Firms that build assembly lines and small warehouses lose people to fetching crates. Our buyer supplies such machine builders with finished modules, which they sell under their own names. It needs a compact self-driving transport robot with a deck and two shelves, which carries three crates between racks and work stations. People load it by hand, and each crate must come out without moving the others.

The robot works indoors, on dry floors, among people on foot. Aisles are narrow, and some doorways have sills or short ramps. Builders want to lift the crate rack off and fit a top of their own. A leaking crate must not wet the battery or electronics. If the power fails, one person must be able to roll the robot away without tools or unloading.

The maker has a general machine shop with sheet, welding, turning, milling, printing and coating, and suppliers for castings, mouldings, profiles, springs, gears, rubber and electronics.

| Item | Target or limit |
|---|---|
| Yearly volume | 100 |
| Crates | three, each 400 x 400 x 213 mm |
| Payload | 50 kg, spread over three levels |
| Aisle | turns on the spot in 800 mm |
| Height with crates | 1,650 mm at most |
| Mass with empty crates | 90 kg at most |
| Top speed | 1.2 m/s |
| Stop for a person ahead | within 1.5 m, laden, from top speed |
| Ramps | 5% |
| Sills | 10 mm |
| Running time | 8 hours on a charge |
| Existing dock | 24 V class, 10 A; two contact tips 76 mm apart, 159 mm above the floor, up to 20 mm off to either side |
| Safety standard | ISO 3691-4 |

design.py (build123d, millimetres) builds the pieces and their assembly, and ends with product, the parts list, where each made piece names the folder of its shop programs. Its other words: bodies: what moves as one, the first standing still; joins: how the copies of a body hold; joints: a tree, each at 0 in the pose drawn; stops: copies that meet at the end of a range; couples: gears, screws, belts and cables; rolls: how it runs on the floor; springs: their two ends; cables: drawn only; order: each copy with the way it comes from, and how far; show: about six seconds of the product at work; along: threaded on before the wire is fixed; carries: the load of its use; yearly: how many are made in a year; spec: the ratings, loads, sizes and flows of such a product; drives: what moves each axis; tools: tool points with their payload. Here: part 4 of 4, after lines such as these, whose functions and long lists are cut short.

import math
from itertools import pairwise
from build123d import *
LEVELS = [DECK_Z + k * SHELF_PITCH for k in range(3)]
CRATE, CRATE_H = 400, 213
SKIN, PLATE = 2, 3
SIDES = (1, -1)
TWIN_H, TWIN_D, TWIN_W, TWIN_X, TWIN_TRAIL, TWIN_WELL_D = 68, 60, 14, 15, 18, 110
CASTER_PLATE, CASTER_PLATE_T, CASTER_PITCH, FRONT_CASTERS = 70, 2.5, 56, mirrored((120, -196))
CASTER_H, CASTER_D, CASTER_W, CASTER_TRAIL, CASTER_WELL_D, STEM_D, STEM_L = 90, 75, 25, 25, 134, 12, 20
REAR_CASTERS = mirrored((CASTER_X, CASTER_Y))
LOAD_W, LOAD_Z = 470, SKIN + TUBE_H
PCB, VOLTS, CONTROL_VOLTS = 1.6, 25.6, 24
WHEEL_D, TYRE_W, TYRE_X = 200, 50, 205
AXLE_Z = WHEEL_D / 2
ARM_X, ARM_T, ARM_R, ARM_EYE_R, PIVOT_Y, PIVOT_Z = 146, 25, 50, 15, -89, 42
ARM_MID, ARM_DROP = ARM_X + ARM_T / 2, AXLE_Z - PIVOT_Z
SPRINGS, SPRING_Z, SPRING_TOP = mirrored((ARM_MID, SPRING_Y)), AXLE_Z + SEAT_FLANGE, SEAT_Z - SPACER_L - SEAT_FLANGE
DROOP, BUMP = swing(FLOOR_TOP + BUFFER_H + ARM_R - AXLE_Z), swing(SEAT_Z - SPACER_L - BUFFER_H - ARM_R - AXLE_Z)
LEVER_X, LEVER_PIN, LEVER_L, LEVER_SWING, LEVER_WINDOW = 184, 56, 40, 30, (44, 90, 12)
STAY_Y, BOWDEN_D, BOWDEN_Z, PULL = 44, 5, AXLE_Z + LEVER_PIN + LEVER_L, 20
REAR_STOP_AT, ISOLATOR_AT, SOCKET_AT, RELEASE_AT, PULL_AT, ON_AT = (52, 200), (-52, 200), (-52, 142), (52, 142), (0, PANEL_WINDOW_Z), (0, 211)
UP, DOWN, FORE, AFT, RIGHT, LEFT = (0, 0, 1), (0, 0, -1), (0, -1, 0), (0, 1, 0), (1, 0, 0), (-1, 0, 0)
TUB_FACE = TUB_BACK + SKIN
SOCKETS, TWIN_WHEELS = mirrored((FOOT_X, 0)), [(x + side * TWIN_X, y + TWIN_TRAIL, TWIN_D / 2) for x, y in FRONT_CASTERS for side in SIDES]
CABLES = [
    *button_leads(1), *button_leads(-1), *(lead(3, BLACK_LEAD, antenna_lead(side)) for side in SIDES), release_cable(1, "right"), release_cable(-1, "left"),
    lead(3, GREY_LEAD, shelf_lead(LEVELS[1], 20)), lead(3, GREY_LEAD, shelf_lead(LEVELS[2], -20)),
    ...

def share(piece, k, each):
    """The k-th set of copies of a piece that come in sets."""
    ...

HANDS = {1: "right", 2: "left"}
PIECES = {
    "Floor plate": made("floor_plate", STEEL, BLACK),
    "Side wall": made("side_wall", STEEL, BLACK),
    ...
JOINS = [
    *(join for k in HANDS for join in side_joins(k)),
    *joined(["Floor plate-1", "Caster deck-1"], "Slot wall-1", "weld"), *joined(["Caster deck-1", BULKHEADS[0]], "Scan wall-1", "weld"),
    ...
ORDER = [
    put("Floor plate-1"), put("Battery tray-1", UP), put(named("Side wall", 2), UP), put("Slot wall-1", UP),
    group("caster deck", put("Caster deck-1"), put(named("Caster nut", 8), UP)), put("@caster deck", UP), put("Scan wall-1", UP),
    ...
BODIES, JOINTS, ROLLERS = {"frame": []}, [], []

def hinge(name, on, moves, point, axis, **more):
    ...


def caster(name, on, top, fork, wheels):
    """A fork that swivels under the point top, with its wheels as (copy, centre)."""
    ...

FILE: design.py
for k, hand in HANDS.items():
    side, (x, y) = SIDES[k - 1], REAR_CASTERS[k - 1]
    BODIES[f"{hand} arm"] = [
        *(f"{piece}-{k}" for piece in ("Swing arm", "Axle", "Lead sleeve", "Arm key", "Stator key", "Axle nut", "Brake body", "Stator carrier", "Stator", "Encoder head",
                                       "Shim", "Axle clip", "Spring seat", "Seat screw")),
        *share("Pivot bush", k, 2), *share("Brake screw", k, 3), *share("Bearing inner ring", k, 2), *share("Encoder screw", k, 2)]
    BODIES[f"{hand} wheel"] = [*(f"{piece}-{k}" for piece in ("Hub drum", "Hub cover", "Tyre", "Rotor", "Brake disc", "Encoder ring", "Bore clip")),
                               *share("Bearing outer ring", k, 2), *share("Drum screw", k, 6), *share("Tyre screw", k, 6)]
    hinge(f"{hand} suspension", "frame", f"{hand} arm", (side * ARM_MID, PIVOT_Y, PIVOT_Z), RIGHT, range=[DROOP, BUMP])
    BODIES[f"{hand} lever"] = [f"Brake lever-{k}"]
    hinge(f"{hand} brake lever", f"{hand} arm", f"{hand} lever", (side * LEVER_X, 0, AXLE_Z + LEVER_PIN), LEFT, range=[0, LEVER_SWING])
    hinge(f"{hand} wheel", f"{hand} arm", f"{hand} wheel", (side * (TYRE_X + TYRE_W / 2), 0, AXLE_Z), RIGHT)
    caster(f"front {hand}", "frame", (*FRONT_CASTERS[k - 1], TWIN_H), f"Twin fork-{k}", zip(share("Twin wheel", k, 2), TWIN_WHEELS[2 * k - 2:]))
    caster(f"rear {hand}", "frame", (x, y, CASTER_H), f"Caster fork-{k}", [(f"Caster wheel-{k}", (x, y + CASTER_TRAIL, CASTER_D / 2))])

RELEASE_PAIR = ["Release handle-1", "Release bush-1"]
BODIES["handle"] = RELEASE_PAIR[:1]
JOINTS.append({"name": "brake release", "type": "slide", "on": "frame", "moves": "handle", "at": [PULL_AT[0], TUB_FACE, PULL_AT[1]], "axis": AFT, "range": [0, PULL], "holds_by": RELEASE_PAIR})

PAYLOAD_KG = 50

product = {
    "name": "Compact transport robot with three crate levels",
    "yearly": 100,
    "pieces": PIECES,
    "bodies": BODIES,
    "joins": JOINS,
    "joints": JOINTS,
    "stops": [{"joint": f"{hand} suspension", "at": angle, "between": pair} for k, hand in HANDS.items()
              for angle, pair in ((BUMP, [f"Swing arm-{k}", f"Upper buffer-{k}"]), (DROOP, [f"Swing arm-{k}", f"Lower buffer-{k}"]))]
             + [{"joint": "brake release", "at": end, "between": RELEASE_PAIR} for end in (0, PULL)],
    "springs": [{"copy": f"Arm spring-{k}", "from": [f"{hand} arm", [*SPRINGS[k - 1], SPRING_Z]], "to": ["frame", [*SPRINGS[k - 1], SPRING_TOP]]} for k, hand in HANDS.items()],
    "couples": [{"follows": f"{hand} brake lever", "drive": "brake release", "ratio": LEVER_SWING / PULL, "cable": True} for hand in HANDS.values()],
    "drives": [{"joint": f"{hand} wheel", "by": [f"Stator-{k}", f"Rotor-{k}"], "rated": 6, "peak": 15, "speed": 690, "brake": True} for k, hand in HANDS.items()],
    "rolls": {"along": FORE, "wheels": [*([f"{hand} wheel", f"Tyre-{k}"] for k, hand in HANDS.items()), *ROLLERS]},
    "tools": [{"on": f"Load plate-{k}", "at": [0, 0, z + LOAD_Z + SKIN], "payload_kg": round(PAYLOAD_KG / 3, 1)} for k, z in enumerate(LEVELS, 1)],
    "carries": [{"on": [f"Load plate-{k}"], "newtons": round(PAYLOAD_KG * 9.81 / 3)} for k in (1, 2, 3)],
    "cables": CABLES,
    "order": ORDER,
    "show": [
        {"light": True, "seconds": 0.5},
        {"move": {"roll": 700}, "seconds": 2},
        {"move": {f"{end} {hand} swivel": 180 for end in ("front", "rear") for hand in HANDS.values()}, "seconds": 1},
        {"move": {"roll": 0}, "seconds": 2.5},
    ],
    "spec": {"size": [None, None, LEVELS[2] + LOAD_Z + SKIN + CRATE_H], "grams": 69700, "volts": VOLTS, "run_hours": 8},
}
